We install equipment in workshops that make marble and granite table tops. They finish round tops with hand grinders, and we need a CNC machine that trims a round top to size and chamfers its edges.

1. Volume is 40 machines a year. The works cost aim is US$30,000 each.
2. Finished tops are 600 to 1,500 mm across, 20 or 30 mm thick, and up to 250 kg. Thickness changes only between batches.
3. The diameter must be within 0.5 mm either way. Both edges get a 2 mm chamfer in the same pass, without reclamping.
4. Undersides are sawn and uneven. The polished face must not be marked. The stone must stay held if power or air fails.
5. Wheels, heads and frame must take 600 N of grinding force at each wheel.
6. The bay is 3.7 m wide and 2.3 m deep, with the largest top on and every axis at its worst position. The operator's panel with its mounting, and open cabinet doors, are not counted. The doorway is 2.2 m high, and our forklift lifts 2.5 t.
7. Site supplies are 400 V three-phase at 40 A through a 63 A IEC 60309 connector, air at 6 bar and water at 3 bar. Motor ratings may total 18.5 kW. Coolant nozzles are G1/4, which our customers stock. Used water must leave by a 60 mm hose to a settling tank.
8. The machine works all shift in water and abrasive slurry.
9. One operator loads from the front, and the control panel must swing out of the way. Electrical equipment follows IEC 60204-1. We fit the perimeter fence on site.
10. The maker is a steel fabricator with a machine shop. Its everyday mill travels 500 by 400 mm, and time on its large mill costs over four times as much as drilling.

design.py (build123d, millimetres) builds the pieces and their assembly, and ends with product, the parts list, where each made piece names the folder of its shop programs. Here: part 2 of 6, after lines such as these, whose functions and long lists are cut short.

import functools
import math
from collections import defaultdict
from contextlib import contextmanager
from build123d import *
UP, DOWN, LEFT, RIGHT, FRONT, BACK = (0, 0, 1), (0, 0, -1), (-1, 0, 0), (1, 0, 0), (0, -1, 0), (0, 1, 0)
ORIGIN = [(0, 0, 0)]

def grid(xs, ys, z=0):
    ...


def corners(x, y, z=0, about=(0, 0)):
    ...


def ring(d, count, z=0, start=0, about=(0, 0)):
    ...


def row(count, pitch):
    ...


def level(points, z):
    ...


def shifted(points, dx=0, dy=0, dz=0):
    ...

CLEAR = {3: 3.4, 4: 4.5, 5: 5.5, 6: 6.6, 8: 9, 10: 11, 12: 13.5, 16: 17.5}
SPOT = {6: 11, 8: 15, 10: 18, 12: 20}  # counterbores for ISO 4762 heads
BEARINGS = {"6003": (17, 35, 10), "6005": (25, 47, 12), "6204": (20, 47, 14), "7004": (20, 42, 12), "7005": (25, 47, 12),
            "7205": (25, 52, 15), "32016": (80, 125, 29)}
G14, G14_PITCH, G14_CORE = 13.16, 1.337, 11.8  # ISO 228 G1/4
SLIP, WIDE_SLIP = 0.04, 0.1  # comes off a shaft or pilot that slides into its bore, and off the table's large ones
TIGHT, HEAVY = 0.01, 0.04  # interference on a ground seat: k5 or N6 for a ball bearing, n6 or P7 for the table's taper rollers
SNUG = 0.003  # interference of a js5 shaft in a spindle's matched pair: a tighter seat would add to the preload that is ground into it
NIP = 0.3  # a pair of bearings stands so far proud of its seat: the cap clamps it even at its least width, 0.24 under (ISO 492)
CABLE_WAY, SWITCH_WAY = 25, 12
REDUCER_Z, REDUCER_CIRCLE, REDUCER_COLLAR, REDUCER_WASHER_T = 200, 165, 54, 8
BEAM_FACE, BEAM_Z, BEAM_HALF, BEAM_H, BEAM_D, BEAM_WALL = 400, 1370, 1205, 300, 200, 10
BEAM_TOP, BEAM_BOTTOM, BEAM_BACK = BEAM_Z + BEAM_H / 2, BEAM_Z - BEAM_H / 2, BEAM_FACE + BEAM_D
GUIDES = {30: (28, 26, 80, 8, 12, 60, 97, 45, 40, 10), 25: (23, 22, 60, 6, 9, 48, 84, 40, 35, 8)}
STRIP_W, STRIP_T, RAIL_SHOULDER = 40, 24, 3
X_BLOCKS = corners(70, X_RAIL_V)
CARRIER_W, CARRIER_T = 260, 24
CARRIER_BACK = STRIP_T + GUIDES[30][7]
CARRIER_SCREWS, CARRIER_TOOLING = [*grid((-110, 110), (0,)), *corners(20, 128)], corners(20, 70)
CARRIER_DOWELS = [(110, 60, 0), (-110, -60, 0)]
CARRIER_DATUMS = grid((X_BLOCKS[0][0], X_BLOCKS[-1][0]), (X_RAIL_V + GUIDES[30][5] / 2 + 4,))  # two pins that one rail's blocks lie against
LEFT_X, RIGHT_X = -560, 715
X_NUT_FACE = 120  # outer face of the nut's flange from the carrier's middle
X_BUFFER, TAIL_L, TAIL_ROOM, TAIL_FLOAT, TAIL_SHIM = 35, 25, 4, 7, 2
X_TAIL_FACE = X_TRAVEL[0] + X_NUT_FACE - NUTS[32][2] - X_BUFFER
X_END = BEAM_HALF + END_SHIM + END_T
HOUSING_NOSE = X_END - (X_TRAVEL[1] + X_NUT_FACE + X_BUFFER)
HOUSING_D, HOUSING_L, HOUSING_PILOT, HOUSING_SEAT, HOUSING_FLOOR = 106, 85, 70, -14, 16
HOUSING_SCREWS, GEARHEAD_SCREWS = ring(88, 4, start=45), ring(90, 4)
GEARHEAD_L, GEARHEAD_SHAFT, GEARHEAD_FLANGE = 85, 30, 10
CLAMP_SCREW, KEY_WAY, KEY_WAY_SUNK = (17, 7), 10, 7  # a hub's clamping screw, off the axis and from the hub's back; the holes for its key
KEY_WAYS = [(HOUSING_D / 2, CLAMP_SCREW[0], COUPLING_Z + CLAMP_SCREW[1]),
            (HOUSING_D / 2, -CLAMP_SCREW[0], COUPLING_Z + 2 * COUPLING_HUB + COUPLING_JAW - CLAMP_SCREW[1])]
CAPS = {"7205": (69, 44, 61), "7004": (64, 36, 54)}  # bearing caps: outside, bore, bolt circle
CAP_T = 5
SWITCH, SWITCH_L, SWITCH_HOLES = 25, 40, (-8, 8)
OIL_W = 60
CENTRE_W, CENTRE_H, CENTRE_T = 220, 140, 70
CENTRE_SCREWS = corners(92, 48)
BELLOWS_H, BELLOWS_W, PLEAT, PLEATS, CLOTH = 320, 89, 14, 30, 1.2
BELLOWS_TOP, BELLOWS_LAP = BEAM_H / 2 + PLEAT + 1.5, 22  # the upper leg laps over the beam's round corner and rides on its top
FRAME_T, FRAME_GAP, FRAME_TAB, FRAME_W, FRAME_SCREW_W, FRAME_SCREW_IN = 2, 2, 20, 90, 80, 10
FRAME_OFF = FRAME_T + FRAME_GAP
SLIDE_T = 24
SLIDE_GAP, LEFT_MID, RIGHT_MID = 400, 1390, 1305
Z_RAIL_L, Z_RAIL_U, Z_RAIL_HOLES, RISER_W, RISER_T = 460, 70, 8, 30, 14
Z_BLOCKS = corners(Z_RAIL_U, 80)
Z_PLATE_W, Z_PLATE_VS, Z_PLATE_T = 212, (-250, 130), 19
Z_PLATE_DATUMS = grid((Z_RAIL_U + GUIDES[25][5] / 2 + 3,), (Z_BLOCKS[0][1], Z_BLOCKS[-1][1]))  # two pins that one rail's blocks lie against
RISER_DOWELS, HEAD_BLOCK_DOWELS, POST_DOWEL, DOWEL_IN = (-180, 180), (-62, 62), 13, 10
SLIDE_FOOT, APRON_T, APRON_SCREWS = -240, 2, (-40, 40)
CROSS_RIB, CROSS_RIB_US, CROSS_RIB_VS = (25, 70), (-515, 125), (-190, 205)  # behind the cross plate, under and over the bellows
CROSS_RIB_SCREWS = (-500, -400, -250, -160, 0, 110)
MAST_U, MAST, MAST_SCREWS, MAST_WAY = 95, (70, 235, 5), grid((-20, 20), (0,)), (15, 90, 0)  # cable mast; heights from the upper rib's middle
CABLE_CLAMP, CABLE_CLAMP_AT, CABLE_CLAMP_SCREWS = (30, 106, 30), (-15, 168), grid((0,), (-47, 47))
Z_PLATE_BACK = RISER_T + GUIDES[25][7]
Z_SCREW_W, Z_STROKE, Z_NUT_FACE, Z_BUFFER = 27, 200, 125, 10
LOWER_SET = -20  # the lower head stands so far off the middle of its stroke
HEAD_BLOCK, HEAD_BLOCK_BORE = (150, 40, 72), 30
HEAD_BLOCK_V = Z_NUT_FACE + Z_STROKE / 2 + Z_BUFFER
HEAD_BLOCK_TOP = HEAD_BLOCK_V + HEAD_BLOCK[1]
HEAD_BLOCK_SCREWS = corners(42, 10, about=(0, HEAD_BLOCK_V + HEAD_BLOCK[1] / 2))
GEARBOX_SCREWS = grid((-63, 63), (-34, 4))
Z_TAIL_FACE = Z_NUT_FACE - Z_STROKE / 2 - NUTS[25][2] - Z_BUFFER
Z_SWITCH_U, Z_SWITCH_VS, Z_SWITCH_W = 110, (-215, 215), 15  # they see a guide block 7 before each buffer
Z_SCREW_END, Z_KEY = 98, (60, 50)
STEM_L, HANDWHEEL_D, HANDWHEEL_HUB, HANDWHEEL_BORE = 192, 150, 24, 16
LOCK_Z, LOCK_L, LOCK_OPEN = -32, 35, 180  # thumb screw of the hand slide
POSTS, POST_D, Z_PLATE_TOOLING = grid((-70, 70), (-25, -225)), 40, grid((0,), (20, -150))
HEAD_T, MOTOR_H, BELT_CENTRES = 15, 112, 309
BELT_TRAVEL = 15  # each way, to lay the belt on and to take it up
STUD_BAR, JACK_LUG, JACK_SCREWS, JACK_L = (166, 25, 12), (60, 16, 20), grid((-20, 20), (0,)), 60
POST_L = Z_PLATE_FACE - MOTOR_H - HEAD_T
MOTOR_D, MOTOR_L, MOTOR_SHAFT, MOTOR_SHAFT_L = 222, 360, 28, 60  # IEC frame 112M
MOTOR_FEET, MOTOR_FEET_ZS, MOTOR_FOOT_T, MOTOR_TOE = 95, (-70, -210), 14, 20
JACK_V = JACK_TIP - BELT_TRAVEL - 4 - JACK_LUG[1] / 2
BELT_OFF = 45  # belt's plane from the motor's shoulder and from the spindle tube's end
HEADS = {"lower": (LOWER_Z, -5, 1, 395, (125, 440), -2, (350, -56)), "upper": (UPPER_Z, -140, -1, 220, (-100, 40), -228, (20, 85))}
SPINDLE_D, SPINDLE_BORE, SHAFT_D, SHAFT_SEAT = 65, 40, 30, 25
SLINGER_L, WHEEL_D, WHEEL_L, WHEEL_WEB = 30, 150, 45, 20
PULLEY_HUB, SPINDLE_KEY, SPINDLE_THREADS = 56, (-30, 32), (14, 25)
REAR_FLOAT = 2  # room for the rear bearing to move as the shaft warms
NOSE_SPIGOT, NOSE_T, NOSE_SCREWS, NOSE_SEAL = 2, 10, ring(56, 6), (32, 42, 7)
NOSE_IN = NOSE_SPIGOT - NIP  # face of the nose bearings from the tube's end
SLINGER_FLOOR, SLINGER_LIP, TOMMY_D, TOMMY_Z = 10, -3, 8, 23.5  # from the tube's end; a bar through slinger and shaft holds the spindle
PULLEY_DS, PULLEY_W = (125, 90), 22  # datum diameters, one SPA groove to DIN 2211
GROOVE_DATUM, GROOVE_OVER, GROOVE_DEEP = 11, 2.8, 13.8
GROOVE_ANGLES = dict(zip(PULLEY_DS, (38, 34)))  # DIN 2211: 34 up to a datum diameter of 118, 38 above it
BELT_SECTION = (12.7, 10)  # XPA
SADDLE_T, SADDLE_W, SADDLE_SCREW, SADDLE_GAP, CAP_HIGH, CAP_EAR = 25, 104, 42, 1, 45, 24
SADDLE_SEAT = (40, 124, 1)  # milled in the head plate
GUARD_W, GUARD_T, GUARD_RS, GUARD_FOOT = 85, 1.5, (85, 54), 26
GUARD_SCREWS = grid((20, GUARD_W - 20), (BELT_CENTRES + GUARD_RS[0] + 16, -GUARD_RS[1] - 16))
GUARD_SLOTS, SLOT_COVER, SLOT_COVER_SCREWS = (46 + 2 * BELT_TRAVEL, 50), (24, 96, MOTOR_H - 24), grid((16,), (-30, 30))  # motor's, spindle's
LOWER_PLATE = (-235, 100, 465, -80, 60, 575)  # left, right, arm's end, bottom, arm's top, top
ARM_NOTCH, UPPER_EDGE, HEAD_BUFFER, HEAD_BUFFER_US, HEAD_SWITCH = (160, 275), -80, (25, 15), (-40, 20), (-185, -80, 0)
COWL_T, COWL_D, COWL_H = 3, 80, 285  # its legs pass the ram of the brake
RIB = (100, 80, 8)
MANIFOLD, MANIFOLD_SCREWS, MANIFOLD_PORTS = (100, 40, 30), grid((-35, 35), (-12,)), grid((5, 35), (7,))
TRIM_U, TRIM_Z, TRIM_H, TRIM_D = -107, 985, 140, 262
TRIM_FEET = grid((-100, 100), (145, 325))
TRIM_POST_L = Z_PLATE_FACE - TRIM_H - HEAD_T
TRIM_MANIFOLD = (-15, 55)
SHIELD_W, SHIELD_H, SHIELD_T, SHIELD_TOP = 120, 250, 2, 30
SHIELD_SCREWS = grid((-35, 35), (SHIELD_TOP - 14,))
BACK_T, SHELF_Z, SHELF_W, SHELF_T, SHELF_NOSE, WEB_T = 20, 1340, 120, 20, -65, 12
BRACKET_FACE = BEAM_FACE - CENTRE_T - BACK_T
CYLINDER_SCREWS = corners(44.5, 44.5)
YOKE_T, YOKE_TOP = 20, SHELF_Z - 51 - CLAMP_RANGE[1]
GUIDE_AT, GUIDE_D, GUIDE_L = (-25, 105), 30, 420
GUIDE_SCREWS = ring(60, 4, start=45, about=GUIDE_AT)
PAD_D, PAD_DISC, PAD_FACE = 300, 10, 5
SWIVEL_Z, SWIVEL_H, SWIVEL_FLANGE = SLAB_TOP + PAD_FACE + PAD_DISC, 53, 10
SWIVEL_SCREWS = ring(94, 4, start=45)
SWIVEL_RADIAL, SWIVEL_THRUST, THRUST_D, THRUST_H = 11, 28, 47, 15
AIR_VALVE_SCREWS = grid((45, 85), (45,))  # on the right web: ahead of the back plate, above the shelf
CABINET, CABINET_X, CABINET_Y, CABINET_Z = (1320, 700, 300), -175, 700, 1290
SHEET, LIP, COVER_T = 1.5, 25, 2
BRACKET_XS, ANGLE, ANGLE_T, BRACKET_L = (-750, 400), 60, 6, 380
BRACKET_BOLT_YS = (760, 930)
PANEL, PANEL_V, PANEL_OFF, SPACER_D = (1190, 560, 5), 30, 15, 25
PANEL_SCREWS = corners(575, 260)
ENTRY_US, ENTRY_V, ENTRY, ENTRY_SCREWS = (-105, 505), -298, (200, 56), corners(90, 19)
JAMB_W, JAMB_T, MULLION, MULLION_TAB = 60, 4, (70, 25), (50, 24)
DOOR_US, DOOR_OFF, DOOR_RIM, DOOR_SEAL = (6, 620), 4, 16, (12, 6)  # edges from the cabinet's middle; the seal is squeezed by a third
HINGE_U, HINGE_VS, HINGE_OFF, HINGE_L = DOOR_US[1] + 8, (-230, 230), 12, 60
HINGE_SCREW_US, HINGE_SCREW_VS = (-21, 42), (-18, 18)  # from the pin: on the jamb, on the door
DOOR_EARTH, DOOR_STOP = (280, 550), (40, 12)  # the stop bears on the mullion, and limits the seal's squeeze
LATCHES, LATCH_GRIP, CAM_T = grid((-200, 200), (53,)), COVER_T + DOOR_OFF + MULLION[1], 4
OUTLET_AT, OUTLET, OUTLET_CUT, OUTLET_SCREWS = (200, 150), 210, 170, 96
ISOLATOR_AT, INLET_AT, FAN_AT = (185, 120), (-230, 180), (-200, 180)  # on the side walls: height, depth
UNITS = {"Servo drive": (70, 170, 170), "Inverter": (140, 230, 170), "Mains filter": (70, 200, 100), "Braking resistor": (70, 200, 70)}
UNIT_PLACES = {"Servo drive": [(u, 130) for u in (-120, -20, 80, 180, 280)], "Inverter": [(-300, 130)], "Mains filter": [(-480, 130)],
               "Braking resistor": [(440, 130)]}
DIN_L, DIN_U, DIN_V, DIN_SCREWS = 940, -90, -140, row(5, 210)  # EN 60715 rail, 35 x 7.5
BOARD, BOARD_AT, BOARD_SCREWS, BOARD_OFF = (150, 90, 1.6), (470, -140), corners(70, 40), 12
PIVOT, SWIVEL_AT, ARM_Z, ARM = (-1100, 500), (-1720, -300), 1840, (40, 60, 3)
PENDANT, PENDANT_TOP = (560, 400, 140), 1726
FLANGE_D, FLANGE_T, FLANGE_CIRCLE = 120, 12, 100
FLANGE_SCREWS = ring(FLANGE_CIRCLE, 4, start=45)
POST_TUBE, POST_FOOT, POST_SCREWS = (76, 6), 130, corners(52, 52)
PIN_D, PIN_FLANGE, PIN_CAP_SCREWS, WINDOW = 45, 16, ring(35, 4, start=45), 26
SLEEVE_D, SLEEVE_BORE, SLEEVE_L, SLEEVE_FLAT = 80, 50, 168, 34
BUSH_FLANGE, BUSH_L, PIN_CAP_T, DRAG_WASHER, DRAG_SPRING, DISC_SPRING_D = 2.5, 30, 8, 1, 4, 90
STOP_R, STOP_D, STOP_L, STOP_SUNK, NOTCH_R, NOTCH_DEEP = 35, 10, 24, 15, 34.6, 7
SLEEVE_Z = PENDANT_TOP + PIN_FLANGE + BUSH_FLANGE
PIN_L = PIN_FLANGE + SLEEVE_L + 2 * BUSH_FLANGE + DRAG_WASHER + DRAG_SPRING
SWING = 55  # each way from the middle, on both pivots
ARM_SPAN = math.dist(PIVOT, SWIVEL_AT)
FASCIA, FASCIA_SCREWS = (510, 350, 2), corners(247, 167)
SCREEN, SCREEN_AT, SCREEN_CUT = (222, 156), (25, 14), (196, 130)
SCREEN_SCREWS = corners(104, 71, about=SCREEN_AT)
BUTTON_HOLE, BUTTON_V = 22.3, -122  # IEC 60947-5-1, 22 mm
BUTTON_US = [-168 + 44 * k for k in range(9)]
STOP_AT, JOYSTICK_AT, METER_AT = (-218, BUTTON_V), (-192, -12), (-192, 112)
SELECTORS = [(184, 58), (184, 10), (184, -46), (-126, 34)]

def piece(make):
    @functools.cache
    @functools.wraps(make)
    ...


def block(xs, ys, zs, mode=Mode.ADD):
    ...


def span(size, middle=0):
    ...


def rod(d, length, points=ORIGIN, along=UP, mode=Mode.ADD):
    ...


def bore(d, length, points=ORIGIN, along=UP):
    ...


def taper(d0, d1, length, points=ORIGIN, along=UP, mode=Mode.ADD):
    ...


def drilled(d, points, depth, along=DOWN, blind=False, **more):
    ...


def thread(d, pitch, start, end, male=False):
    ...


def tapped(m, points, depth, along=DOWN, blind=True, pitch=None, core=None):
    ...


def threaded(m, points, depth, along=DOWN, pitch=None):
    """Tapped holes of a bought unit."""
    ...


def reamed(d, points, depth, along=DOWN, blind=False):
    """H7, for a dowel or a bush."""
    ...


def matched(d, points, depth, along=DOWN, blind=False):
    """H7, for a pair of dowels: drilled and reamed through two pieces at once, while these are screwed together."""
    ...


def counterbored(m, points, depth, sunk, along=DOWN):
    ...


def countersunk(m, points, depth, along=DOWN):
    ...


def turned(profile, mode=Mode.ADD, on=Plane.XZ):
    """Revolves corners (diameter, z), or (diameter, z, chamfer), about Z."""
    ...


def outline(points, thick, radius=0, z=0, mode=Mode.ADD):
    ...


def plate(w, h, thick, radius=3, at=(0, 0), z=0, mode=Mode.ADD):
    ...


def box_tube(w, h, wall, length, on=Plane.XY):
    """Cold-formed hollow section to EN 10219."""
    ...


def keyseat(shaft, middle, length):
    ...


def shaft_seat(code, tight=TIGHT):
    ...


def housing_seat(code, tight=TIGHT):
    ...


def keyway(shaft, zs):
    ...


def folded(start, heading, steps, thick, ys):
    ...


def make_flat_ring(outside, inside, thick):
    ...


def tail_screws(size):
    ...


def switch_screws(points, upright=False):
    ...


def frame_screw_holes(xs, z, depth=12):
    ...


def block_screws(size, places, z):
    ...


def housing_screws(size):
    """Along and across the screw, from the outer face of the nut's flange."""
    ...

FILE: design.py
@piece
def make_switch_spacer():
    with BuildPart() as p:
        block(span(SWITCH_L), span(SWITCH), (0, Z_SWITCH_W))
        drilled(CLEAR[4], grid(SWITCH_HOLES, (0,), Z_SWITCH_W), Z_SWITCH_W)
    return p.part


@piece
def make_x_screw():  # from the end plate's outer face
    tail = X_TAIL_FACE - TAIL_L + 5 - X_END
    (end, wide), (seat, _), nut = shaft_seat("6204"), shaft_seat("7205"), HOUSING_FLOOR + 12
    with BuildPart() as p:
        turned([(0, tail), (end, tail, 0.5), (end, tail + wide), (32, tail + wide, 1), (32, HOUSING_SEAT, 0.5), (seat, HOUSING_SEAT), (seat, nut + 1, 1),
                (20, nut + 1), (20, HOUSING_L - GEARHEAD_SHAFT - 3, 0.5), (0, HOUSING_L - GEARHEAD_SHAFT - 3)])
        thread(25, 1.5, (0, 0, HOUSING_FLOOR - 3), (0, 0, nut + 1), True)
    return p.part


@piece
def make_z_screw(by_hand):  # from the head block's top
    tail, seat = Z_TAIL_FACE - TAIL_L + 5 - HEAD_BLOCK_TOP, NIP - 2 * BEARINGS["7004"][2]
    (foot, wide), (neck, _), step = shaft_seat("6003"), shaft_seat("7004"), STEM_L - HANDWHEEL_HUB
    stub = HANDWHEEL_BORE - SLIP
    end = [(18, step, 0.3), (stub, step), (stub, STEM_L - 0.5, 0.5), (0, STEM_L - 0.5)] if by_hand else [(18, Z_SCREW_END, 1), (0, Z_SCREW_END)]
    with BuildPart() as p:
        turned([(0, tail), (foot, tail, 0.5), (foot, tail + wide), (25, tail + wide, 1), (25, seat, 0.5), (neck, seat), (neck, 10, 0.5), (18, 10), *end])
        thread(20, 1, (0, 0, -2), (0, 0, 10), True)
        if by_hand:
            keyseat(HANDWHEEL_BORE, STEM_L - HANDWHEEL_HUB / 2, 16)
            threaded(6, [(0, 0, STEM_L - 0.5)], 14)
        else:
            keyseat(18, *Z_KEY)
    return p.part


@piece
def make_drive_housing():
    nose, seat, floor = HOUSING_PILOT - SLIP, BEARINGS["7205"][1], HOUSING_FLOOR - NIP
    with BuildPart() as p:
        turned([(40, -HOUSING_NOSE, 0.5), (nose, -HOUSING_NOSE, 1), (nose, 0), (HOUSING_D, 0, 1), (HOUSING_D, HOUSING_L, 1),
                (HOUSING_PILOT, HOUSING_L, 0.5), (HOUSING_PILOT, floor), (seat, floor, 0.5), (seat, HOUSING_SEAT), (40, HOUSING_SEAT)])
        counterbored(6, level(HOUSING_SCREWS, HOUSING_L), HOUSING_L, 20)
        tapped(6, level(GEARHEAD_SCREWS, HOUSING_L), 12)
        tapped(4, ring(CAPS["7205"][2], 4, floor), 9)
        drilled(KEY_WAY, KEY_WAYS, HOUSING_D / 2 - 25, LEFT, counterbore=16, sunk=KEY_WAY_SUNK)  # in line with each hub's screw, and plugged
        bore(16, KEY_WAY_SUNK, KEY_WAYS, LEFT)
    return p.part


@piece
def make_bearing_cap(code):
    outside, inside, circle = CAPS[code]
    with BuildPart() as p:
        rod(outside, CAP_T)
        drilled(inside, [(0, 0, CAP_T)], CAP_T)
        drilled(CLEAR[4], ring(circle, 4, CAP_T, 45 * (code == "7004")), CAP_T)
    return p.part


def make_x_bearing_cap():
    return make_bearing_cap("7205")


def make_z_bearing_cap():
    return make_bearing_cap("7004")


@piece
def make_carrier():  # the nut toward +X
    with BuildPart() as p:
        plate(CARRIER_W, BEAM_H, CARRIER_T, 2)
        counterbored(8, block_screws(30, X_BLOCKS, CARRIER_T) + shifted(housing_screws(32), X_NUT_FACE, 0, CARRIER_T), CARRIER_T, 8.5)
        tapped(12, level(CARRIER_SCREWS, CARRIER_T), CARRIER_T, blind=False)
        matched(10, level(CARRIER_DOWELS, CARRIER_T), CARRIER_T)
        reamed(8, level(CARRIER_DATUMS, CARRIER_T), CARRIER_T)
        drilled(CLEAR[6], level(CARRIER_TOOLING, CARRIER_T), CARRIER_T)  # for clamping on the mill
        frame_screw_holes(span(CARRIER_W - 2 * FRAME_SCREW_IN), FRAME_SCREW_W - CARRIER_BACK)
    return p.part


@piece
def make_bellows_frame():  # X up the beam, Y ahead of its face, the tabs along +Z
    half, t = BEAM_H / 2, FRAME_T
    with BuildPart() as p:
        folded((-half - t, FRAME_OFF + FRAME_TAB), -90, [FRAME_TAB, (90, t), 2 * (half - t), (90, t), FRAME_TAB], t, (2, FRAME_W))
        plate(2 * half - 30, 2 * (FRAME_W - 17), t, 4, mode=Mode.SUBTRACT)
        for way, side in ((RIGHT, -1), (LEFT, 1)):
            drilled(CLEAR[5], [(side * (half + t), FRAME_SCREW_W, FRAME_OFF + FRAME_SCREW_IN)], t, way)
    return p.part


@piece
def make_lid(wide, oiled):
    with BuildPart() as p:
        plate(wide, FRAME_W - 2, FRAME_T, 2, (0, FRAME_W / 2 + 1))
        drilled(CLEAR[5], grid(span(wide - 2 * FRAME_SCREW_IN), (FRAME_SCREW_W,), FRAME_T), FRAME_T)
        if oiled:
            drilled(SWITCH_WAY, [(0, OIL_W, FRAME_T)], FRAME_T)  # the oil line's way in; on the lower lid, a drain
    return p.part


def make_carrier_lid():
    return make_lid(CARRIER_W, True)


def make_centre_lid():
    return make_lid(CENTRE_W, False)


@piece
def make_bellows(length):  # along X, Y up, Z ahead of the beam's face
    def fold(x, outer, inner):
        (a, b, top), (c, d, under) = [(BELLOWS_H / 2 - sunk, BELLOWS_W - sunk, BELLOWS_TOP - sunk) for sunk in (outer, inner + CLOTH)]
        return Wire.make_polygon([(x, y, z) for y, z in [(-a, 2), (-a, b), (top, b), (top, -BELLOWS_LAP), (under, -BELLOWS_LAP), (under, d), (-c, d), (-c, 2)]])
    cuff, step = 2, (length - 8) / (2 * PLEATS)
    folds = [fold(2 * cuff + k * step, *[PLEAT * (1 - k % 2)] * 2) for k in range(2 * PLEATS + 1)]
    with BuildPart() as p:
        add(Solid.make_loft([fold(0, 4, PLEAT), fold(cuff, 4, PLEAT), *folds, fold(length - cuff, 4, PLEAT), fold(length, 4, PLEAT)], True))
        for xs in ((0, cuff - 0.5), (length - cuff + 0.5, length)):  # the cuffs reach down to the frames
            block(xs, (BELLOWS_H / 2 - PLEAT, BELLOWS_TOP - PLEAT), (2, BELLOWS_W - PLEAT))
    return p.part


BELLOWS_SPANS = [(a + FRAME_OFF, b - FRAME_OFF) for a, b in [(-BEAM_HALF, LEFT_X - CARRIER_W / 2), (LEFT_X + CARRIER_W / 2, -CENTRE_W / 2),
                                                            (CENTRE_W / 2, RIGHT_X - CARRIER_W / 2), (RIGHT_X + CARRIER_W / 2, BEAM_HALF)]]
BELLOWS_LS = [b - a for a, b in BELLOWS_SPANS]


# ======== Vertical slides
Z_RAIL_SCREWS = grid(span(2 * Z_RAIL_U), row(Z_RAIL_HOLES, GUIDES[25][2]))
Z_TAIL_SCREWS = [(y, Z_TAIL_FACE - TAIL_L + x, 0) for x, y, _ in tail_screws(25)]
Z_NUT_SCREWS = [(y, Z_NUT_FACE + x, 0) for x, y, _ in housing_screws(25)]
RISER_PINS, HEAD_BLOCK_PINS = grid(span(2 * Z_RAIL_U), RISER_DOWELS), grid(HEAD_BLOCK_DOWELS, (HEAD_BLOCK_V + HEAD_BLOCK[1] / 2,))
SLIDE_DOWELS = RISER_PINS + HEAD_BLOCK_PINS
POST_DOWELS = shifted([POSTS[1], POSTS[2]], POST_DOWEL)


def slide_holes(u, v, switch_side=0):
    tapped(6, shifted(Z_RAIL_SCREWS + Z_TAIL_SCREWS, u, v, SLIDE_T), 16)
    tapped(8, shifted(HEAD_BLOCK_SCREWS, u, v, SLIDE_T), SLIDE_T, blind=False)
    matched(6, shifted(RISER_PINS, u, v, SLIDE_T), SLIDE_T)
    matched(6, shifted(HEAD_BLOCK_PINS, u, v), SLIDE_T, UP)  # from the back: they end blind in the head block
    tapped(5, shifted(grid(APRON_SCREWS, (SLIDE_FOOT,), SLIDE_T / 2), u, v), 12, BACK)
    if switch_side:
        tapped(4, shifted(switch_screws(grid((switch_side * Z_SWITCH_U,), Z_SWITCH_VS), True), u, v, SLIDE_T), 8)


@piece
def make_cross_plate():  # from the carrier's middle; it carries both edge heads
    mid, ear = LEFT_MID - BEAM_Z, HEAD_BLOCK[0] / 2
    left, right, low, high, top, dip = -SLIDE_GAP - 120, 140, mid + SLIDE_FOOT, mid + 255, mid + HEAD_BLOCK_TOP, mid + 205
    with BuildPart() as p:
        outline([(left, low), (right, low), (right, high), (ear, high), (ear, top), (-ear, top), (-ear, high), (-190, high), (-190, dip),
                 (-265, dip), (-265, high), (ear - SLIDE_GAP, high), (ear - SLIDE_GAP, top), (-ear - SLIDE_GAP, top), (-ear - SLIDE_GAP, high),
                 (left, high)], SLIDE_T, 6)
        countersunk(12, level(CARRIER_SCREWS, SLIDE_T), SLIDE_T)
        matched(10, level(CARRIER_DOWELS, SLIDE_T), SLIDE_T)
        countersunk(10, grid(CROSS_RIB_SCREWS, CROSS_RIB_VS, SLIDE_T), SLIDE_T)
        slide_holes(-SLIDE_GAP, mid, 1)
        slide_holes(0, mid, -1)
    return p.part


@piece
def make_cross_rib():  # from the cross plate's back; two of them carry its overhang
    wide, deep = CROSS_RIB
    with BuildPart() as p:
        block(CROSS_RIB_US, span(wide), (-deep, 0))
        tapped(10, grid(CROSS_RIB_SCREWS, (0,)), 24)
        tapped(6, shifted(MAST_SCREWS, MAST_U, 0, -deep), 12, UP)
    return p.part


@piece
def make_cable_mast():  # as seen from the front
    wide, high, thick = MAST
    with BuildPart() as p:
        plate(wide, high, thick, 6, (0, high / 2 - CROSS_RIB[0] / 2))
        drilled(CLEAR[6], level(MAST_SCREWS, thick), thick)
        drilled(CABLE_WAY, level([MAST_WAY], thick), thick)
        tapped(5, shifted(CABLE_CLAMP_SCREWS, *CABLE_CLAMP_AT, thick), thick, blind=False)
    return p.part


@piece
def make_apron():  # closes a slide's underside against the spray; Y ahead of the slide's plate
    reach = Z_PLATE_BACK - 2
    with BuildPart() as p:
        plate(Z_PLATE_W, SLIDE_T + reach, APRON_T, 3, (0, (reach - SLIDE_T) / 2))
        drilled(CLEAR[5], grid(APRON_SCREWS, (-SLIDE_T / 2,), APRON_T), APRON_T)
    return p.part


@piece
def make_slide_base():  # from the carrier's middle; it carries the trimming head
    mid = RIGHT_MID - BEAM_Z
    half = [(Z_PLATE_W / 2, mid + SLIDE_FOOT), (Z_PLATE_W / 2, -BEAM_H / 2), (CARRIER_W / 2, -BEAM_H / 2), (CARRIER_W / 2, mid + HEAD_BLOCK_TOP)]
    with BuildPart() as p:
        outline([*half, *[(-u, v) for u, v in half[::-1]]], SLIDE_T, 6)
        countersunk(12, level(CARRIER_SCREWS, SLIDE_T), SLIDE_T)
        matched(10, level(CARRIER_DOWELS, SLIDE_T), SLIDE_T)
        slide_holes(0, mid)
    return p.part


@piece
def make_riser():
    with BuildPart() as p:
        block(span(Z_RAIL_L), span(RISER_W), (0, RISER_T))
        block(span(Z_RAIL_L), (-RISER_W / 2, -GUIDES[25][0] / 2), (RISER_T, RISER_T + RAIL_SHOULDER))  # the rail lies against it
        drilled(CLEAR[6], grid(row(Z_RAIL_HOLES, GUIDES[25][2]), (0,), RISER_T), RISER_T)
        matched(6, grid(RISER_DOWELS, (0,), RISER_T), RISER_T)
    return p.part


@piece
def make_screw_head(by_hand):  # from its top, about the screw; its seat toward +Y
    wide, high, deep = HEAD_BLOCK
    _, seat, long = BEARINGS["7004"]
    with BuildPart() as p:
        block(span(wide), (Z_SCREW_W - deep, Z_SCREW_W), (-high, 0))
        bore(HEAD_BLOCK_BORE, high, along=DOWN)
        bore(seat, 2 * long - NIP, along=DOWN)
        taper(seat + 1, seat, 0.5, along=DOWN, mode=Mode.SUBTRACT)
        tapped(4, ring(CAPS["7004"][2], 4, 0, 45), 9)
        if by_hand:
            tapped(8, [(0, Z_SCREW_W - deep, LOCK_Z)], deep - Z_SCREW_W - HEAD_BLOCK_BORE / 2 + 4, BACK, False)
        else:
            tapped(6, GEARBOX_SCREWS, 12)
        drilled(CLEAR[8], [(u, Z_SCREW_W - deep, v - HEAD_BLOCK_TOP) for u, v, _ in HEAD_BLOCK_SCREWS], deep, BACK)
        matched(6, grid(HEAD_BLOCK_DOWELS, (Z_SCREW_W,), -high / 2), DOWEL_IN + 2, FRONT, True)
    return p.part


def make_head_block():
    return make_screw_head(False)


def make_hand_head_block():
    return make_screw_head(True)


@piece
def make_dust_cap():  # turns with the hand slide's screw, over its bearings; from the head block's top
    rim = CAPS["7004"][0] + 8
    with BuildPart() as p:
        turned([(18 + SLIP, 10), (rim - 4, 10), (rim - 4, 1), (rim, 1, 0.5), (rim, 12), (30, 18), (18 + SLIP, 18, 0.5)])
    return p.part


@piece
def make_z_plate():
    with BuildPart() as p:
        plate(Z_PLATE_W, Z_PLATE_VS[1] - Z_PLATE_VS[0], Z_PLATE_T, 6, (0, sum(Z_PLATE_VS) / 2))
        counterbored(6, block_screws(25, Z_BLOCKS, Z_PLATE_T) + level(Z_NUT_SCREWS, Z_PLATE_T), Z_PLATE_T, 6.5)
        tapped(12, level(POSTS, Z_PLATE_T), Z_PLATE_T, blind=False)
        reamed(6, level(Z_PLATE_DATUMS + POST_DOWELS, Z_PLATE_T), Z_PLATE_T)
        drilled(CLEAR[6], level(Z_PLATE_TOOLING, Z_PLATE_T), Z_PLATE_T)  # for clamping on the mill
    return p.part


@piece
def make_handwheel():
    with BuildPart() as p:
        turned([(HANDWHEEL_BORE, 0), (30, 0), (34, HANDWHEEL_HUB, 1), (HANDWHEEL_BORE, HANDWHEEL_HUB)])
        with BuildSketch(Plane.XZ):
            with Locations((HANDWHEEL_D / 2 - 8, HANDWHEEL_HUB - 6)):
                RectangleRounded(16, 16, 5)
        revolve(axis=Axis.Z)
        with PolarLocations(HANDWHEEL_D / 4, 3, 60):
            with Locations((0, 0, HANDWHEEL_HUB - 6)):
                Box(HANDWHEEL_D / 2 - 22, 14, 5)
        keyway(HANDWHEEL_BORE, (0, HANDWHEEL_HUB))
    return p.part


# ======== Heads
def head_posts(mid, spindle_z, z=0):
    return shifted(POSTS, 0, mid - spindle_z, z)


def motor_bolts(head):
    _, shoulder, way, *_ = HEADS[head]
    return grid([shoulder + way * z for z in MOTOR_FEET_ZS], span(2 * MOTOR_FEET, BELT_CENTRES))


def jack_place(head):
    return (HEADS[head][1] + HEADS[head][2] * sum(MOTOR_FEET_ZS) / 2, JACK_V, HEAD_T)


def slot_covers(head):
    """Inside the guard's cheeks, behind the motor's shaft and the spindle."""
    _, _, way, _, _, guard, _ = HEADS[head]
    return [at((guard + GUARD_W / 2 - side * (GUARD_W / 2 - GUARD_T - 0.5), v, HEAD_T), UP, (side, 0, 0)) for side, v in ((way, BELT_CENTRES), (-1, 0))]


def head_holes(head, mid):
    spindle_z, _, _, _, saddles, guard, manifold = HEADS[head]
    covers = [tuple(spot(place, p)) for place in slot_covers(head) for p in SLOT_COVER_SCREWS]
    drilled(SPOT[12], head_posts(mid, spindle_z, HEAD_T), HEAD_T)
    with BuildSketch() as s:
        with Locations(*motor_bolts(head)):
            SlotCenterToCenter(2 * BELT_TRAVEL, 12, rotation=90)
    extrude(s.sketch, HEAD_T, mode=Mode.SUBTRACT)
    tapped(8, shifted(JACK_SCREWS, *jack_place(head)), HEAD_T, blind=False)
    tapped(5, shifted(GUARD_SCREWS, guard, 0, HEAD_T) + shifted(MANIFOLD_SCREWS, *manifold, HEAD_T) + covers, HEAD_T, blind=False)
    tapped(10, grid(saddles, span(2 * SADDLE_SCREW), HEAD_T), HEAD_T, blind=False)
    reamed(6, grid(saddles, (0,), HEAD_T), HEAD_T)
    for u in saddles:
        plate(*SADDLE_SEAT, 10, (u, 0), HEAD_T - SADDLE_SEAT[2], Mode.SUBTRACT)


@piece
def make_lower_head_plate():
    left, right, end, low, arm, high = LOWER_PLATE
    notch = [(ARM_NOTCH[1] + 10, arm), (ARM_NOTCH[1], RIB[0] / 2), (ARM_NOTCH[0], RIB[0] / 2), (ARM_NOTCH[0] - 10, arm)]
    with BuildPart() as p:
        outline([(left, low), (end, low), (end, arm), *notch, (right, arm), (right, high), (left, high)], HEAD_T, 5)
        head_holes("lower", LEFT_MID + LOWER_SET)
    return p.part


@piece
def make_upper_head_plate():
    low, top = HEAD_SWITCH[1] - SWITCH_L / 2, BELT_CENTRES + MOTOR_FEET + MOTOR_TOE + BELT_TRAVEL  # flush with the switch's end
    with BuildPart() as p:
        outline([(-230, low), (-140, low), (-140, UPPER_EDGE), (100, UPPER_EDGE), (100, 45), (160, 45), (160, top), (-230, top)], HEAD_T, 8)
        plate(44, 115, HEAD_T, 8, (-119, 128), mode=Mode.SUBTRACT)
        head_holes("upper", LEFT_MID)
        tapped(6, grid(HEAD_BUFFER_US, (UPPER_EDGE,), HEAD_T / 2), 12, BACK)
        tapped(4, level(switch_screws([HEAD_SWITCH], True), HEAD_T), HEAD_T, blind=False)
    return p.part


@piece
def make_stud_bar():  # slides behind the head plate with two of the motor's studs
    long, wide, thick = STUD_BAR
    with BuildPart() as p:
        block(span(long), span(wide), (0, thick))
        tapped(10, grid(span(MOTOR_FEET_ZS[0] - MOTOR_FEET_ZS[1]), (0,), thick), thick, blind=False)
    return p.part


@piece
def make_jack_lug():  # its screw lifts the motor and tensions the belt
    long, wide, high = JACK_LUG
    with BuildPart() as p:
        block(span(long), span(wide), (0, high))
        drilled(CLEAR[8], level(JACK_SCREWS, high), high)
        tapped(10, [(0, -wide / 2, high / 2)], wide, BACK, False)
    return p.part


@piece
def make_trim_head_plate():
    with BuildPart() as p:
        outline([(-70, 0), (70, 0), (94, 70), (94, 320), (40, 345), (TRIM_U - 120, 345), (TRIM_U - 120, 120), (TRIM_U, 70), (-70, 70)], HEAD_T, 6)
        drilled(SPOT[12], head_posts(RIGHT_MID, TRIM_Z, HEAD_T), HEAD_T)
        tapped(10, shifted(TRIM_FEET, TRIM_U, 0, HEAD_T), HEAD_T, blind=False)
        tapped(5, level(SHIELD_SCREWS, HEAD_T) + shifted(MANIFOLD_SCREWS, *TRIM_MANIFOLD, HEAD_T), HEAD_T, blind=False)
    return p.part


@piece
def make_post(length):
    with BuildPart() as p:
        rod(POST_D, length)
        drilled(CLEAR[12], [(0, 0, length)], length)
        reamed(6, [(POST_DOWEL, 0, 0)], DOWEL_IN + 2, UP, True)
    return p.part


def make_head_post():
    return make_post(POST_L)


def make_trim_post():
    return make_post(TRIM_POST_L)

@piece
def make_cowl():  # from the middle of its top, hanging along +Z
    wide, t = LOWER_PLATE[1] - LOWER_PLATE[0], COWL_T
    with BuildPart() as p:
        folded((-wide / 2, COWL_H), -90, [COWL_H - 2 * t, (90, t), wide - 4 * t, (90, t), COWL_H - 2 * t], t, (0, COWL_D))
    return p.part


HEAD_ARM_L, HEAD_RIB_L = 600, 480


@piece
def make_stiffener(length):
    with BuildPart() as p:
        box_tube(*RIB, length)
    return p.part


def make_head_arm():
    return make_stiffener(HEAD_ARM_L)


def make_head_rib():
    return make_stiffener(HEAD_RIB_L)


@piece
def make_saddle():  # about the spindle, its foot toward -Y
    half, foot = SADDLE_W / 2, MOTOR_H + SADDLE_SEAT[2]
    with BuildPart() as p:
        block((-half, half), (-foot, -SADDLE_GAP), (0, SADDLE_T))
        bore(SPINDLE_D, SADDLE_T)
        drilled(CLEAR[10], grid(span(2 * SADDLE_SCREW), (-SADDLE_GAP,), SADDLE_T / 2), foot - SADDLE_GAP, FRONT)
        reamed(6, [(0, -foot, SADDLE_T / 2)], DOWEL_IN + 2, BACK, True)
    return p.part


@piece
def make_saddle_cap():
    half, ear = SADDLE_W / 2, CAP_EAR
    with BuildPart() as p:
        outline([(-half, SADDLE_GAP), (half, SADDLE_GAP), (half, ear), (33, ear), (33, 32), (20, CAP_HIGH), (-20, CAP_HIGH), (-33, 32), (-33, ear), (-half, ear)], SADDLE_T)
        bore(SPINDLE_D, SADDLE_T)
        drilled(CLEAR[10], grid(span(2 * SADDLE_SCREW), (ear,), SADDLE_T / 2), ear - SADDLE_GAP, FRONT)
    return p.part


NOSE_DEEP, REAR_DEEP = NOSE_IN + 2 * BEARINGS["7005"][2], BEARINGS["6005"][2] + REAR_FLOAT
SPINDLE_SEATS = [housing_seat(code, -TIGHT)[0] for code in ("6005", "7005")]  # H6: the rear bearing slides in its seat, and the cap alone holds the nose pair


@piece
def make_spindle_tube(length):
    rear, nose = SPINDLE_SEATS
    with BuildPart() as p:
        turned([(rear, 0, 0.5), (SPINDLE_D, 0, 1), (SPINDLE_D, length, 1), (nose, length, 0.5), (nose, length - NOSE_DEEP),
                (SPINDLE_BORE, length - NOSE_DEEP), (SPINDLE_BORE, REAR_DEEP), (rear, REAR_DEEP)])
        tapped(3, level(NOSE_SCREWS, length), 9)
    return p.part


def make_lower_spindle_tube():
    return make_spindle_tube(HEADS["lower"][3])


def make_upper_spindle_tube():
    return make_spindle_tube(HEADS["upper"][3])


@piece
def make_spindle_shaft(length):  # from the tube's rear end; each nut clamps a solid stack against a shoulder
    (seat, wide), slide, rear, front = shaft_seat("6005"), SHAFT_SEAT - SLIP, 4 - PULLEY_HUB, length + SLINGER_L + WHEEL_WEB - 2
    ends, pair = (rear - SPINDLE_THREADS[0], front + SPINDLE_THREADS[1]), (length - NOSE_DEEP, length - NOSE_IN)
    nose, _ = shaft_seat("7005", SNUG)
    with BuildPart() as p:
        turned([(0, ends[0]), (20, ends[0], 0.8), (20, rear), (slide, rear, 0.5), (slide, 0), (seat, 0), (seat, wide), (SHAFT_D, wide),
                (SHAFT_D, pair[0]), (nose, pair[0]), (nose, pair[1]), (slide, pair[1]), (slide, front, 0.5), (20, front), (20, ends[1], 1.2), (0, ends[1])])
        thread(20, 1, (0, 0, ends[0]), (0, 0, rear - 2), True)
        thread(20, 1.5, (0, 0, ends[1]), (0, 0, front + 2.5), True)
        keyseat(SHAFT_SEAT, *SPINDLE_KEY)
        drilled(TOMMY_D, [(SHAFT_SEAT / 2, 0, length + TOMMY_Z)], SHAFT_SEAT, LEFT)
    return p.part


def make_lower_spindle_shaft():
    return make_spindle_shaft(HEADS["lower"][3])


def make_upper_spindle_shaft():
    return make_spindle_shaft(HEADS["upper"][3])


@piece
def make_slinger():  # backs the wheel; its lip reaches over the nose cap and the tube's end as a labyrinth
    lip, hub = SPINDLE_D + 2, 56
    with BuildPart() as p:
        turned([(SHAFT_SEAT, SLINGER_FLOOR, 0.5), (lip, SLINGER_FLOOR), (lip, SLINGER_LIP, 0.5), (76, SLINGER_LIP, 0.5), (76, 14), (hub, 18),
                (hub, SLINGER_L, 0.5), (SHAFT_SEAT, SLINGER_L, 0.5)])
        drilled(TOMMY_D, [(hub / 2, 0, TOMMY_Z)], hub, LEFT)
    return p.part


@piece
def make_nose_cap():  # from the nose bearings' face; it clamps their outer rings and holds the lip seal
    spigot, (_, seat, wide) = SPINDLE_SEATS[1] - SLIP, NOSE_SEAL
    with BuildPart() as p:
        turned([(38, 0), (spigot, 0, 0.3), (spigot, NOSE_SPIGOT), (SPINDLE_D, NOSE_SPIGOT, 0.5), (SPINDLE_D, NOSE_T, 0.5), (seat, NOSE_T, 0.5),
                (seat, NOSE_T - wide), (38, NOSE_T - wide)])
        countersunk(3, level(NOSE_SCREWS, NOSE_T), NOSE_T - NOSE_SPIGOT)
    return p.part


@piece
def make_seal_sleeve():  # from the nose bearings' face; the lip seal runs on it, so it is hardened
    long = NOSE_IN + SLINGER_FLOOR
    with BuildPart() as p:
        turned([(SHAFT_SEAT, 0, 0.3), (NOSE_SEAL[0], 0, 0.8), (NOSE_SEAL[0], long, 0.3), (SHAFT_SEAT, long, 0.3)])
    return p.part


def groove_width(datum, depth):
    """So far under a pulley's rim."""
    return GROOVE_DATUM + 2 * (GROOVE_OVER - depth) * math.tan(math.radians(GROOVE_ANGLES[datum] / 2))


def v_rim(datum, z):
    top, root = datum + 2 * GROOVE_OVER, datum + 2 * (GROOVE_OVER - GROOVE_DEEP)
    mouth, floor = groove_width(datum, 0), groove_width(datum, GROOVE_DEEP)
    return [(top, z - PULLEY_W / 2, 0.5), (top, z - mouth / 2), (root, z - floor / 2), (root, z + floor / 2),
            (top, z + mouth / 2), (top, z + PULLEY_W / 2, 0.5)]


@piece
def make_motor_pulley():  # from the motor's shoulder
    end = BELT_OFF + PULLEY_W / 2
    with BuildPart() as p:
        turned([(MOTOR_SHAFT, 0, 0.5), (42, 0, 0.5), (42, 16), (56, 16, 1), (56, end - PULLEY_W), *v_rim(PULLEY_DS[0], BELT_OFF), (56, end),
                (56, MOTOR_SHAFT_L + 0.5, 0.5), (MOTOR_SHAFT, MOTOR_SHAFT_L + 0.5, 0.5)])
        keyway(MOTOR_SHAFT, (0, MOTOR_SHAFT_L + 1))
    return p.part


@piece
def make_spindle_pulley():  # from the tube's rear end
    with BuildPart() as p:
        turned([(SHAFT_SEAT, -PULLEY_HUB, 0.5), *v_rim(PULLEY_DS[1], -BELT_OFF), (45, PULLEY_W / 2 - BELT_OFF), (45, -2, 0.5), (36, -2), (36, 0),
                (SHAFT_SEAT, 0, 0.5)])
        keyway(SHAFT_SEAT, (-PULLEY_HUB, 0))
    return p.part


@piece
def make_end_washer(outside, m, thick=4):
    with BuildPart() as p:
        rod(outside, thick)
        drilled(CLEAR[m], [(0, 0, thick)], thick)
    return p.part


def make_reducer_washer():
    return make_end_washer(REDUCER_COLLAR, 12, REDUCER_WASHER_T)


def make_pulley_washer():
    return make_end_washer(44, 10)


def make_shaft_washer():
    return make_end_washer(31, 6)


def belt_outline(grow):
    """Round the spindle's pulley at the origin and the motor's above it."""
    big, small = (d / 2 + grow for d in PULLEY_DS)
    sin = (big - small) / BELT_CENTRES
    cos = math.sqrt(1 - sin * sin)
    a, b = (small * cos, -small * sin), (big * cos, BELT_CENTRES - big * sin)
    return Wire([Edge.make_line(a, b), Edge.make_three_point_arc(b, (0, BELT_CENTRES + big), (-b[0], b[1])),
                 Edge.make_line((-b[0], b[1]), (-a[0], a[1])), Edge.make_three_point_arc((-a[0], a[1]), (0, -small), a)])


@piece
def make_belt():
    (wide, high), path = BELT_SECTION, belt_outline(GROOVE_OVER)
    narrow = groove_width(PULLEY_DS[0], high)
    start, out = path @ 0, (path % 0).cross(Vector(UP))
    with BuildPart() as p:
        with BuildSketch(Plane(start, x_dir=out, z_dir=path % 0)):
            Polygon((0, -wide / 2), (0, wide / 2), (-high, narrow / 2), (-high, -narrow / 2), align=None)
        sweep(path=path)
    return p.part


GUARD_LEAN = math.degrees(math.asin((GUARD_RS[0] - GUARD_RS[1]) / BELT_CENTRES))
GUARD_RUN = BELT_CENTRES * math.cos(math.radians(GUARD_LEAN))


@piece
def make_guard_band():  # X up from the spindle, Z ahead of the head plate
    t, (big, small) = GUARD_T, GUARD_RS
    foot, leg = GUARD_FOOT - 2 * t, MOTOR_H - 2 * t
    with BuildPart() as p:
        folded((-small - GUARD_FOOT, 0), 0, [foot, (90, t), leg, (GUARD_LEAN - 90, small), GUARD_RUN, (-90 - GUARD_LEAN, big), leg, (90, t), foot],
               t, (0, GUARD_W))
        drilled(CLEAR[5], [(v, u, t) for u, v, _ in GUARD_SCREWS], t)
    return p.part


@piece
def make_guard_cheek(motor, spindle):  # about the spindle, X up, Y ahead; open toward the plate where a shaft passes
    big, small = GUARD_RS
    lean = Vector(0, 1).rotate(Axis.Z, GUARD_LEAN)
    a, b, top, back = lean * small, Vector(BELT_CENTRES, 0) + lean * big, BELT_CENTRES + big, 2 * GUARD_T - MOTOR_H
    with BuildPart() as p:
        with BuildSketch():
            with BuildLine():
                Polyline((top, 0), (top, back), (-small, back), (-small, 0))
                ThreePointArc((-small, 0), a.rotate(Axis.Z, 40), a)
                Line(a, b)
                ThreePointArc(b, Vector(BELT_CENTRES, 0) + lean.rotate(Axis.Z, -45) * big, (top, 0))
            make_face()
            for x, wide in [(BELT_CENTRES, GUARD_SLOTS[0])] * motor + [(0, GUARD_SLOTS[1])] * spindle:
                with Locations((x, -MOTOR_H)):
                    SlotCenterToCenter(2 * MOTOR_H, wide, rotation=90, mode=Mode.SUBTRACT)
        extrude(amount=GUARD_T, dir=UP)
    return p.part


def make_motor_cheek():
    return make_guard_cheek(True, False)


def make_spindle_cheek():
    return make_guard_cheek(False, True)


def make_slotted_cheek():
    return make_guard_cheek(True, True)


def make_plain_cheek():
    return make_guard_cheek(False, False)


@piece
def make_slot_cover():  # stays on the head plate and shuts a cheek's slot up to the pulley's hub
    t, (foot, wide, high) = GUARD_T, SLOT_COVER
    with BuildPart() as p:
        folded((0, high), -90, [high - 2 * t, (90, t), foot - 2 * t], t, span(wide))
        drilled(CLEAR[5], level(SLOT_COVER_SCREWS, t), t)
    return p.part


@piece
def make_manifold():  # water comes in at the left end and leaves by two ports, all G1/4
    long, wide, high = MANIFOLD
    inlet = [(-long / 2, MANIFOLD_PORTS[0][1], high / 2 - 2)]
    with BuildPart() as p:
        block(span(long), span(wide), (0, high))
        drilled(8, inlet, long - 12, RIGHT, True)
        tapped(G14, inlet, 12, RIGHT, True, G14_PITCH, G14_CORE)
        tapped(G14, level(MANIFOLD_PORTS, high), 10, DOWN, True, G14_PITCH, G14_CORE)
        drilled(CLEAR[5], level(MANIFOLD_SCREWS, high), high)
    return p.part


@piece
def make_shield():  # keeps the spray off the slide
    t, lip = SHIELD_T, 16
    with BuildPart() as p:
        folded((-SHIELD_W / 2, lip), -90, [lip - 2 * t, (90, t), SHIELD_W - 4 * t, (90, t), lip - 2 * t], t, (SHIELD_TOP - SHIELD_H, SHIELD_TOP))
        drilled(CLEAR[5], level(SHIELD_SCREWS, t), t)
    return p.part


# ======== Hold-down
@piece
def make_bracket_back():
    with BuildPart() as p:
        plate(CENTRE_W, BEAM_H, BACK_T, 2)
        drilled(CLEAR[16], level(CENTRE_SCREWS, BACK_T), BACK_T)
        frame_screw_holes(span(CENTRE_W - 2 * FRAME_SCREW_IN), FRAME_SCREW_W - CENTRE_T)
    return p.part


@piece
def make_bracket_shelf():
    with BuildPart() as p:
        block(span(SHELF_W), (SHELF_NOSE, BRACKET_FACE), (0, SHELF_T))
        drilled(55.5, [(0, 0, SHELF_T)], SHELF_T)
        drilled(CLEAR[10], level(CYLINDER_SCREWS, SHELF_T), SHELF_T)
        drilled(GUIDE_D + 4, [(*GUIDE_AT, SHELF_T)], SHELF_T)
        tapped(6, level(GUIDE_SCREWS, SHELF_T), SHELF_T, blind=False)
    return p.part


@piece
def make_bracket_web():  # X ahead of the back plate, Y up from the shelf's top
    reach = BRACKET_FACE - SHELF_NOSE
    with BuildPart() as p:
        outline([(0, -110), (40, -110), (reach, -SHELF_T - 8), (reach, 8), (reach - 110, 8), (40, 170), (0, 170)], WEB_T)
        tapped(4, level(AIR_VALVE_SCREWS, WEB_T), WEB_T, blind=False)
    return p.part


@piece
def make_yoke():
    with BuildPart() as p:
        with BuildSketch():
            SlotCenterPoint((GUIDE_AT[0] / 2, GUIDE_AT[1] / 2), GUIDE_AT, 56)
        extrude(amount=YOKE_T)
        drilled(20.5, [(0, 0, YOKE_T)], YOKE_T)
        drilled(CLEAR[10], [(*GUIDE_AT, YOKE_T)], YOKE_T)
    return p.part


@piece
def make_guide_rod():
    with BuildPart() as p:
        rod(GUIDE_D, GUIDE_L)
        tapped(10, ORIGIN, 22, UP)
    return p.part


@piece
def make_swivel_stud():  # from the swivel's underside
    shoulder, top = SWIVEL_THRUST + THRUST_H, YOKE_TOP - YOKE_T - SWIVEL_Z
    seat, _ = shaft_seat("6005")
    with BuildPart() as p:
        turned([(0, SWIVEL_RADIAL), (seat, SWIVEL_RADIAL, 0.5), (seat, shoulder), (46, shoulder, 0.5), (46, top, 1), (0, top)])
        tapped(20, [(0, 0, top)], 22, pitch=1.5, core=18.5)  # ISO 15552 rod end, M20 x 1.5
        tapped(6, [(0, 0, SWIVEL_RADIAL)], 12, UP)
        drilled(6, [(23, 0, top - 5)], 7, LEFT, True)  # for a pin spanner
    return p.part


@piece
def make_swivel_housing():
    (seat, wide), room = housing_seat("6005"), THRUST_D + 1  # the radial bearing alone centres it: both thrust washers stand clear of the bore
    with BuildPart() as p:
        turned([(seat, 0, 0.5), (112, 0, 0.5), (112, SWIVEL_FLANGE, 1), (76, SWIVEL_FLANGE), (64, SWIVEL_H - 10), (64, SWIVEL_H, 2), (room, SWIVEL_H, 0.5),
                (room, SWIVEL_THRUST), (38, SWIVEL_THRUST), (38, SWIVEL_RADIAL + wide), (seat, SWIVEL_RADIAL + wide)])
        drilled(CLEAR[8], level(SWIVEL_SCREWS, SWIVEL_FLANGE), SWIVEL_FLANGE)
    return p.part


@piece
def make_pressure_pad():
    with BuildPart() as p:
        with BuildSketch():
            Circle(PAD_D / 2)
            for k in range(6):
                SlotArc(Edge.make_circle(95, start_angle=60 * k + 14, end_angle=60 * k + 46), 28, mode=Mode.SUBTRACT)
        extrude(amount=PAD_DISC)
        tapped(8, level(SWIVEL_SCREWS, PAD_DISC), PAD_DISC, blind=False)
    return p.part


def make_pad_face():
    return make_flat_ring(PAD_D - 4, 226, PAD_FACE)


# ======== Cabinet and pendant case; from the middle of the front wall, X up, Y to the right, Z to the back
def wrap(size):
    wide, high, deep = size
    t, bend = SHEET, (90, SHEET)
    folded((LIP - high / 2, deep), 180, [LIP - 2 * t, bend, deep - 4 * t, bend, high - 4 * t, bend, deep - 4 * t, bend, LIP - 2 * t], t, span(wide))


def on_wall(points, z=0):
    """Places on a front wall, given across and up as the operator sees them."""
    return [(v, u, z) for u, v, *_ in points]


def lip_screws(size, us):
    return grid(span(size[1] - LIP), us, size[2])


def side_wall(size):
    _, high, deep = size
    plate(high - 2 * SHEET, deep - 2 * SHEET, SHEET, SHEET, (0, deep / 2))


PENDANT_SCREW_US = row(3, 250)
CLINCH_HOLE = {4: 5.4, 5: 6.4}


@piece
def make_cabinet_shell():
    _, high, _ = CABINET
    with BuildPart() as p:
        wrap(CABINET)
        for u in ENTRY_US:
            plate(ENTRY[1] - 14, ENTRY[0] - 42, SHEET, 4, (ENTRY_V, u), mode=Mode.SUBTRACT)
            drilled(CLEAR[4], on_wall(shifted(ENTRY_SCREWS, u, ENTRY_V)), SHEET, UP)
        drilled(CLEAR[10], [(-high / 2, x + 35 - CABINET_X, y - CABINET_Y) for x in BRACKET_XS for y in BRACKET_BOLT_YS], SHEET, RIGHT)
        drilled(CLINCH_HOLE[5], lip_screws(CABINET, (0,)), SHEET)
    return p.part


@piece
def make_cabinet_side(right):
    with BuildPart() as p:
        side_wall(CABINET)
        if right:
            drilled(BUTTON_HOLE, [(*ISOLATOR_AT, SHEET)], SHEET)
            drilled(116, [(*FAN_AT, SHEET)], SHEET)
            drilled(CLEAR[4], corners(52.5, 52.5, SHEET, FAN_AT), SHEET)
        else:
            drilled(60, [(*INLET_AT, SHEET)], SHEET)
            drilled(CLEAR[4], corners(42, 42, SHEET, INLET_AT) + corners(OUTLET_SCREWS, OUTLET_SCREWS, SHEET, OUTLET_AT), SHEET)
            plate(OUTLET_CUT, OUTLET_CUT, SHEET, 3, OUTLET_AT, mode=Mode.SUBTRACT)
    return p.part


def make_cabinet_left_side():
    return make_cabinet_side(False)


def make_cabinet_right_side():
    return make_cabinet_side(True)


OPENING_H = CABINET[1] - 2 * LIP
JAMB_SCREWS, DOOR_SCREWS = (grid([v + s for v in HINGE_VS for s in HINGE_SCREW_VS], (HINGE_U - u,)) for u in HINGE_SCREW_US)


@piece
def make_cabinet_jamb():  # flush with the shell's lips; from the middle of the cabinet's back
    with BuildPart() as p:
        block(span(OPENING_H), (CABINET[0] / 2 - JAMB_W, CABINET[0] / 2 - SHEET), (0, JAMB_T))
        tapped(5, level(JAMB_SCREWS, JAMB_T), JAMB_T, blind=False)
    return p.part


@piece
def make_mullion():  # flush with the lips too; it comes out for the mounting panel
    t, (wide, deep) = SHEET, MULLION
    with BuildPart() as p:
        folded((-wide / 2, deep), -90, [deep - 2 * t, (90, t), wide - 4 * t, (90, t), deep - 2 * t], t, span(OPENING_H - 0.6))
    return p.part


@piece
def make_mullion_tab():  # about its screw
    long, wide = MULLION_TAB
    with BuildPart() as p:
        plate(long, wide, COVER_T, 3, (8 - long / 2, 0))
        drilled(CLEAR[5], [(0, 0, COVER_T)], COVER_T)
    return p.part


@piece
def make_cabinet_cover():  # a door, from the middle of the cabinet's back; its upper rim sheds water off the seal
    t, half = COVER_T, CABINET[1] / 2 + 3
    with BuildPart() as p:
        folded((-half, -DOOR_RIM), 90, [DOOR_RIM - t, (-90, t), 2 * (half - t), (-90, t), DOOR_RIM - t], t, DOOR_US)
        drilled(CLINCH_HOLE[5], level(DOOR_SCREWS, t), t)
        drilled(BUTTON_HOLE, level(LATCHES, t), t)
    return p.part


@piece
def make_door_stop():
    with BuildPart() as p:
        plate(*DOOR_STOP, DOOR_OFF, 2)
    return p.part


@piece
def make_panel_spacer():
    with BuildPart() as p:
        rod(SPACER_D, PANEL_OFF)
        tapped(8, [(0, 0, PANEL_OFF)], PANEL_OFF, blind=False)
    return p.part


def unit_screws(name, z=0):
    return [(u, v + s, z) for u, v in UNIT_PLACES[name] for s in span(UNITS[name][1] + 16)]


@piece
def make_mounting_panel():
    thick = PANEL[2]
    with BuildPart() as p:
        plate(*PANEL, 6)
        drilled(CLEAR[8], level(PANEL_SCREWS, thick), thick)
        tapped(5, [q for name in UNITS for q in unit_screws(name, thick)] + shifted(grid(DIN_SCREWS, (0,)), DIN_U, DIN_V, thick), thick, blind=False)
        drilled(4.2, shifted(BOARD_SCREWS, *BOARD_AT, thick), thick)
    return p.part


@piece
def make_relay_board():
    with BuildPart() as p:
        plate(*BOARD, 2)
        drilled(3.2, level(BOARD_SCREWS, BOARD[2]), BOARD[2])
    return p.part


@piece
def make_pendant_shell():
    _, high, deep = PENDANT
    with BuildPart() as p:
        wrap(PENDANT)
        plate(FASCIA[1] - 36, FASCIA[0] - 36, SHEET, 6, mode=Mode.SUBTRACT)
        drilled(CLINCH_HOLE[4], on_wall(FASCIA_SCREWS), SHEET, UP)
        drilled(CLEAR[8], [(high / 2, x, deep / 2 + y) for x, y, _ in ring(FLANGE_CIRCLE, 4)], SHEET, LEFT)
        drilled(CABLE_WAY, [(high / 2, 0, deep / 2)], SHEET, LEFT)
        drilled(CLINCH_HOLE[5], lip_screws(PENDANT, PENDANT_SCREW_US), SHEET)
    return p.part


@piece
def make_pendant_side():
    with BuildPart() as p:
        side_wall(PENDANT)
        block(span(PENDANT[1] - 2 * LIP), (PENDANT[2] - SHEET, PENDANT[2]), (0, SHEET))  # reaches the cover between the shell's lips
    return p.part


@piece
def make_pendant_cover():
    with BuildPart() as p:
        plate(PENDANT[1], PENDANT[0], COVER_T, 4)
        drilled(CLEAR[5], level(lip_screws(PENDANT, PENDANT_SCREW_US), COVER_T), COVER_T)
    return p.part


CONTROLS = [STOP_AT, JOYSTICK_AT, METER_AT, *SELECTORS, *[(u, BUTTON_V) for u in BUTTON_US]]


@piece
def make_fascia():
    thick = FASCIA[2]
    with BuildPart() as p:
        plate(*FASCIA, 4)
        plate(*SCREEN_CUT, thick, 2, SCREEN_AT, mode=Mode.SUBTRACT)
        drilled(BUTTON_HOLE, level(CONTROLS, thick), thick)
        drilled(CLEAR[4], level(FASCIA_SCREWS, thick), thick)
        drilled(CLEAR[3], level(SCREEN_SCREWS, thick), thick)
    return p.part


# ======== Pendant arm
@piece
def make_post_foot():
    with BuildPart() as p:
        plate(POST_FOOT, POST_FOOT, FLANGE_T, 10)
        drilled(CABLE_WAY + 10, [(0, 0, FLANGE_T)], FLANGE_T)
        drilled(CLEAR[8], level(POST_SCREWS, FLANGE_T), FLANGE_T)
    return p.part


@piece
def make_pivot_flange():
    with BuildPart() as p:
        rod(FLANGE_D, FLANGE_T)
        drilled(CABLE_WAY, [(0, 0, FLANGE_T)], FLANGE_T)
        tapped(8, level(FLANGE_SCREWS, FLANGE_T), FLANGE_T, blind=False)
    return p.part


def make_arm_post():
    return make_flat_ring(POST_TUBE[0], POST_TUBE[0] - 2 * POST_TUBE[1], PENDANT_TOP - BEAM_TOP - 2 * FLANGE_T)


PIN_WINDOW = span(WINDOW, ARM_Z - PENDANT_TOP)


@piece
def make_pivot_pin():  # the cable leaves its bore toward +X
    pin = PIN_D - 0.06
    with BuildPart() as p:
        turned([(CABLE_WAY, 0, 1), (FLANGE_D, 0, 0.5), (FLANGE_D, PIN_FLANGE, 1), (pin, PIN_FLANGE), (pin, PIN_L, 1), (CABLE_WAY, PIN_L)])
        block((0, PIN_D), span(2 * PIN_D), PIN_WINDOW, Mode.SUBTRACT)
        countersunk(8, level(FLANGE_SCREWS, PIN_FLANGE), PIN_FLANGE)
        tapped(5, level(PIN_CAP_SCREWS, PIN_L), 14)
        reamed(STOP_D, [(STOP_R, 0, 0)], PIN_FLANGE, UP)
    return p.part


SLEEVE_SEAT = span(ARM[1] + 1, ARM_Z - SLEEVE_Z)


@piece
def make_sleeve():  # the arm comes from +X; the stop pin runs in the notch under it
    flanks = [[Vector(r, side * STOP_D / 2).rotate(Axis.Z, side * SWING) for r in (NOTCH_R, SLEEVE_D)] for side in (-1, 1)]
    with BuildPart() as p:
        turned([(SLEEVE_BORE, 0, 0.5), (SLEEVE_D, 0, 1), (SLEEVE_D, SLEEVE_L, 1), (SLEEVE_BORE, SLEEVE_L, 0.5)])
        block((SLEEVE_FLAT, SLEEVE_D), span(SLEEVE_D), SLEEVE_SEAT, Mode.SUBTRACT)
        drilled(22, [(SLEEVE_FLAT, 0, ARM_Z - SLEEVE_Z)], SLEEVE_FLAT - 10, LEFT)
        with BuildSketch():
            Polygon(*flanks[0], (SLEEVE_D, 0), *flanks[1][::-1], align=None)
            Circle(NOTCH_R, mode=Mode.SUBTRACT)
            SlotArc(Edge.make_circle(NOTCH_R, start_angle=-SWING, end_angle=SWING), STOP_D)
        extrude(amount=NOTCH_DEEP, mode=Mode.SUBTRACT)
    return p.part


@piece
def make_pin_cap():
    with BuildPart() as p:
        rod(DISC_SPRING_D + 2, PIN_CAP_T)
        countersunk(5, level(PIN_CAP_SCREWS, PIN_CAP_T), PIN_CAP_T)
    return p.part


@piece
def make_arm_tube():
    with BuildPart() as p:
        box_tube(*ARM, ARM_SPAN - 2 * SLEEVE_FLAT)
    return p.part
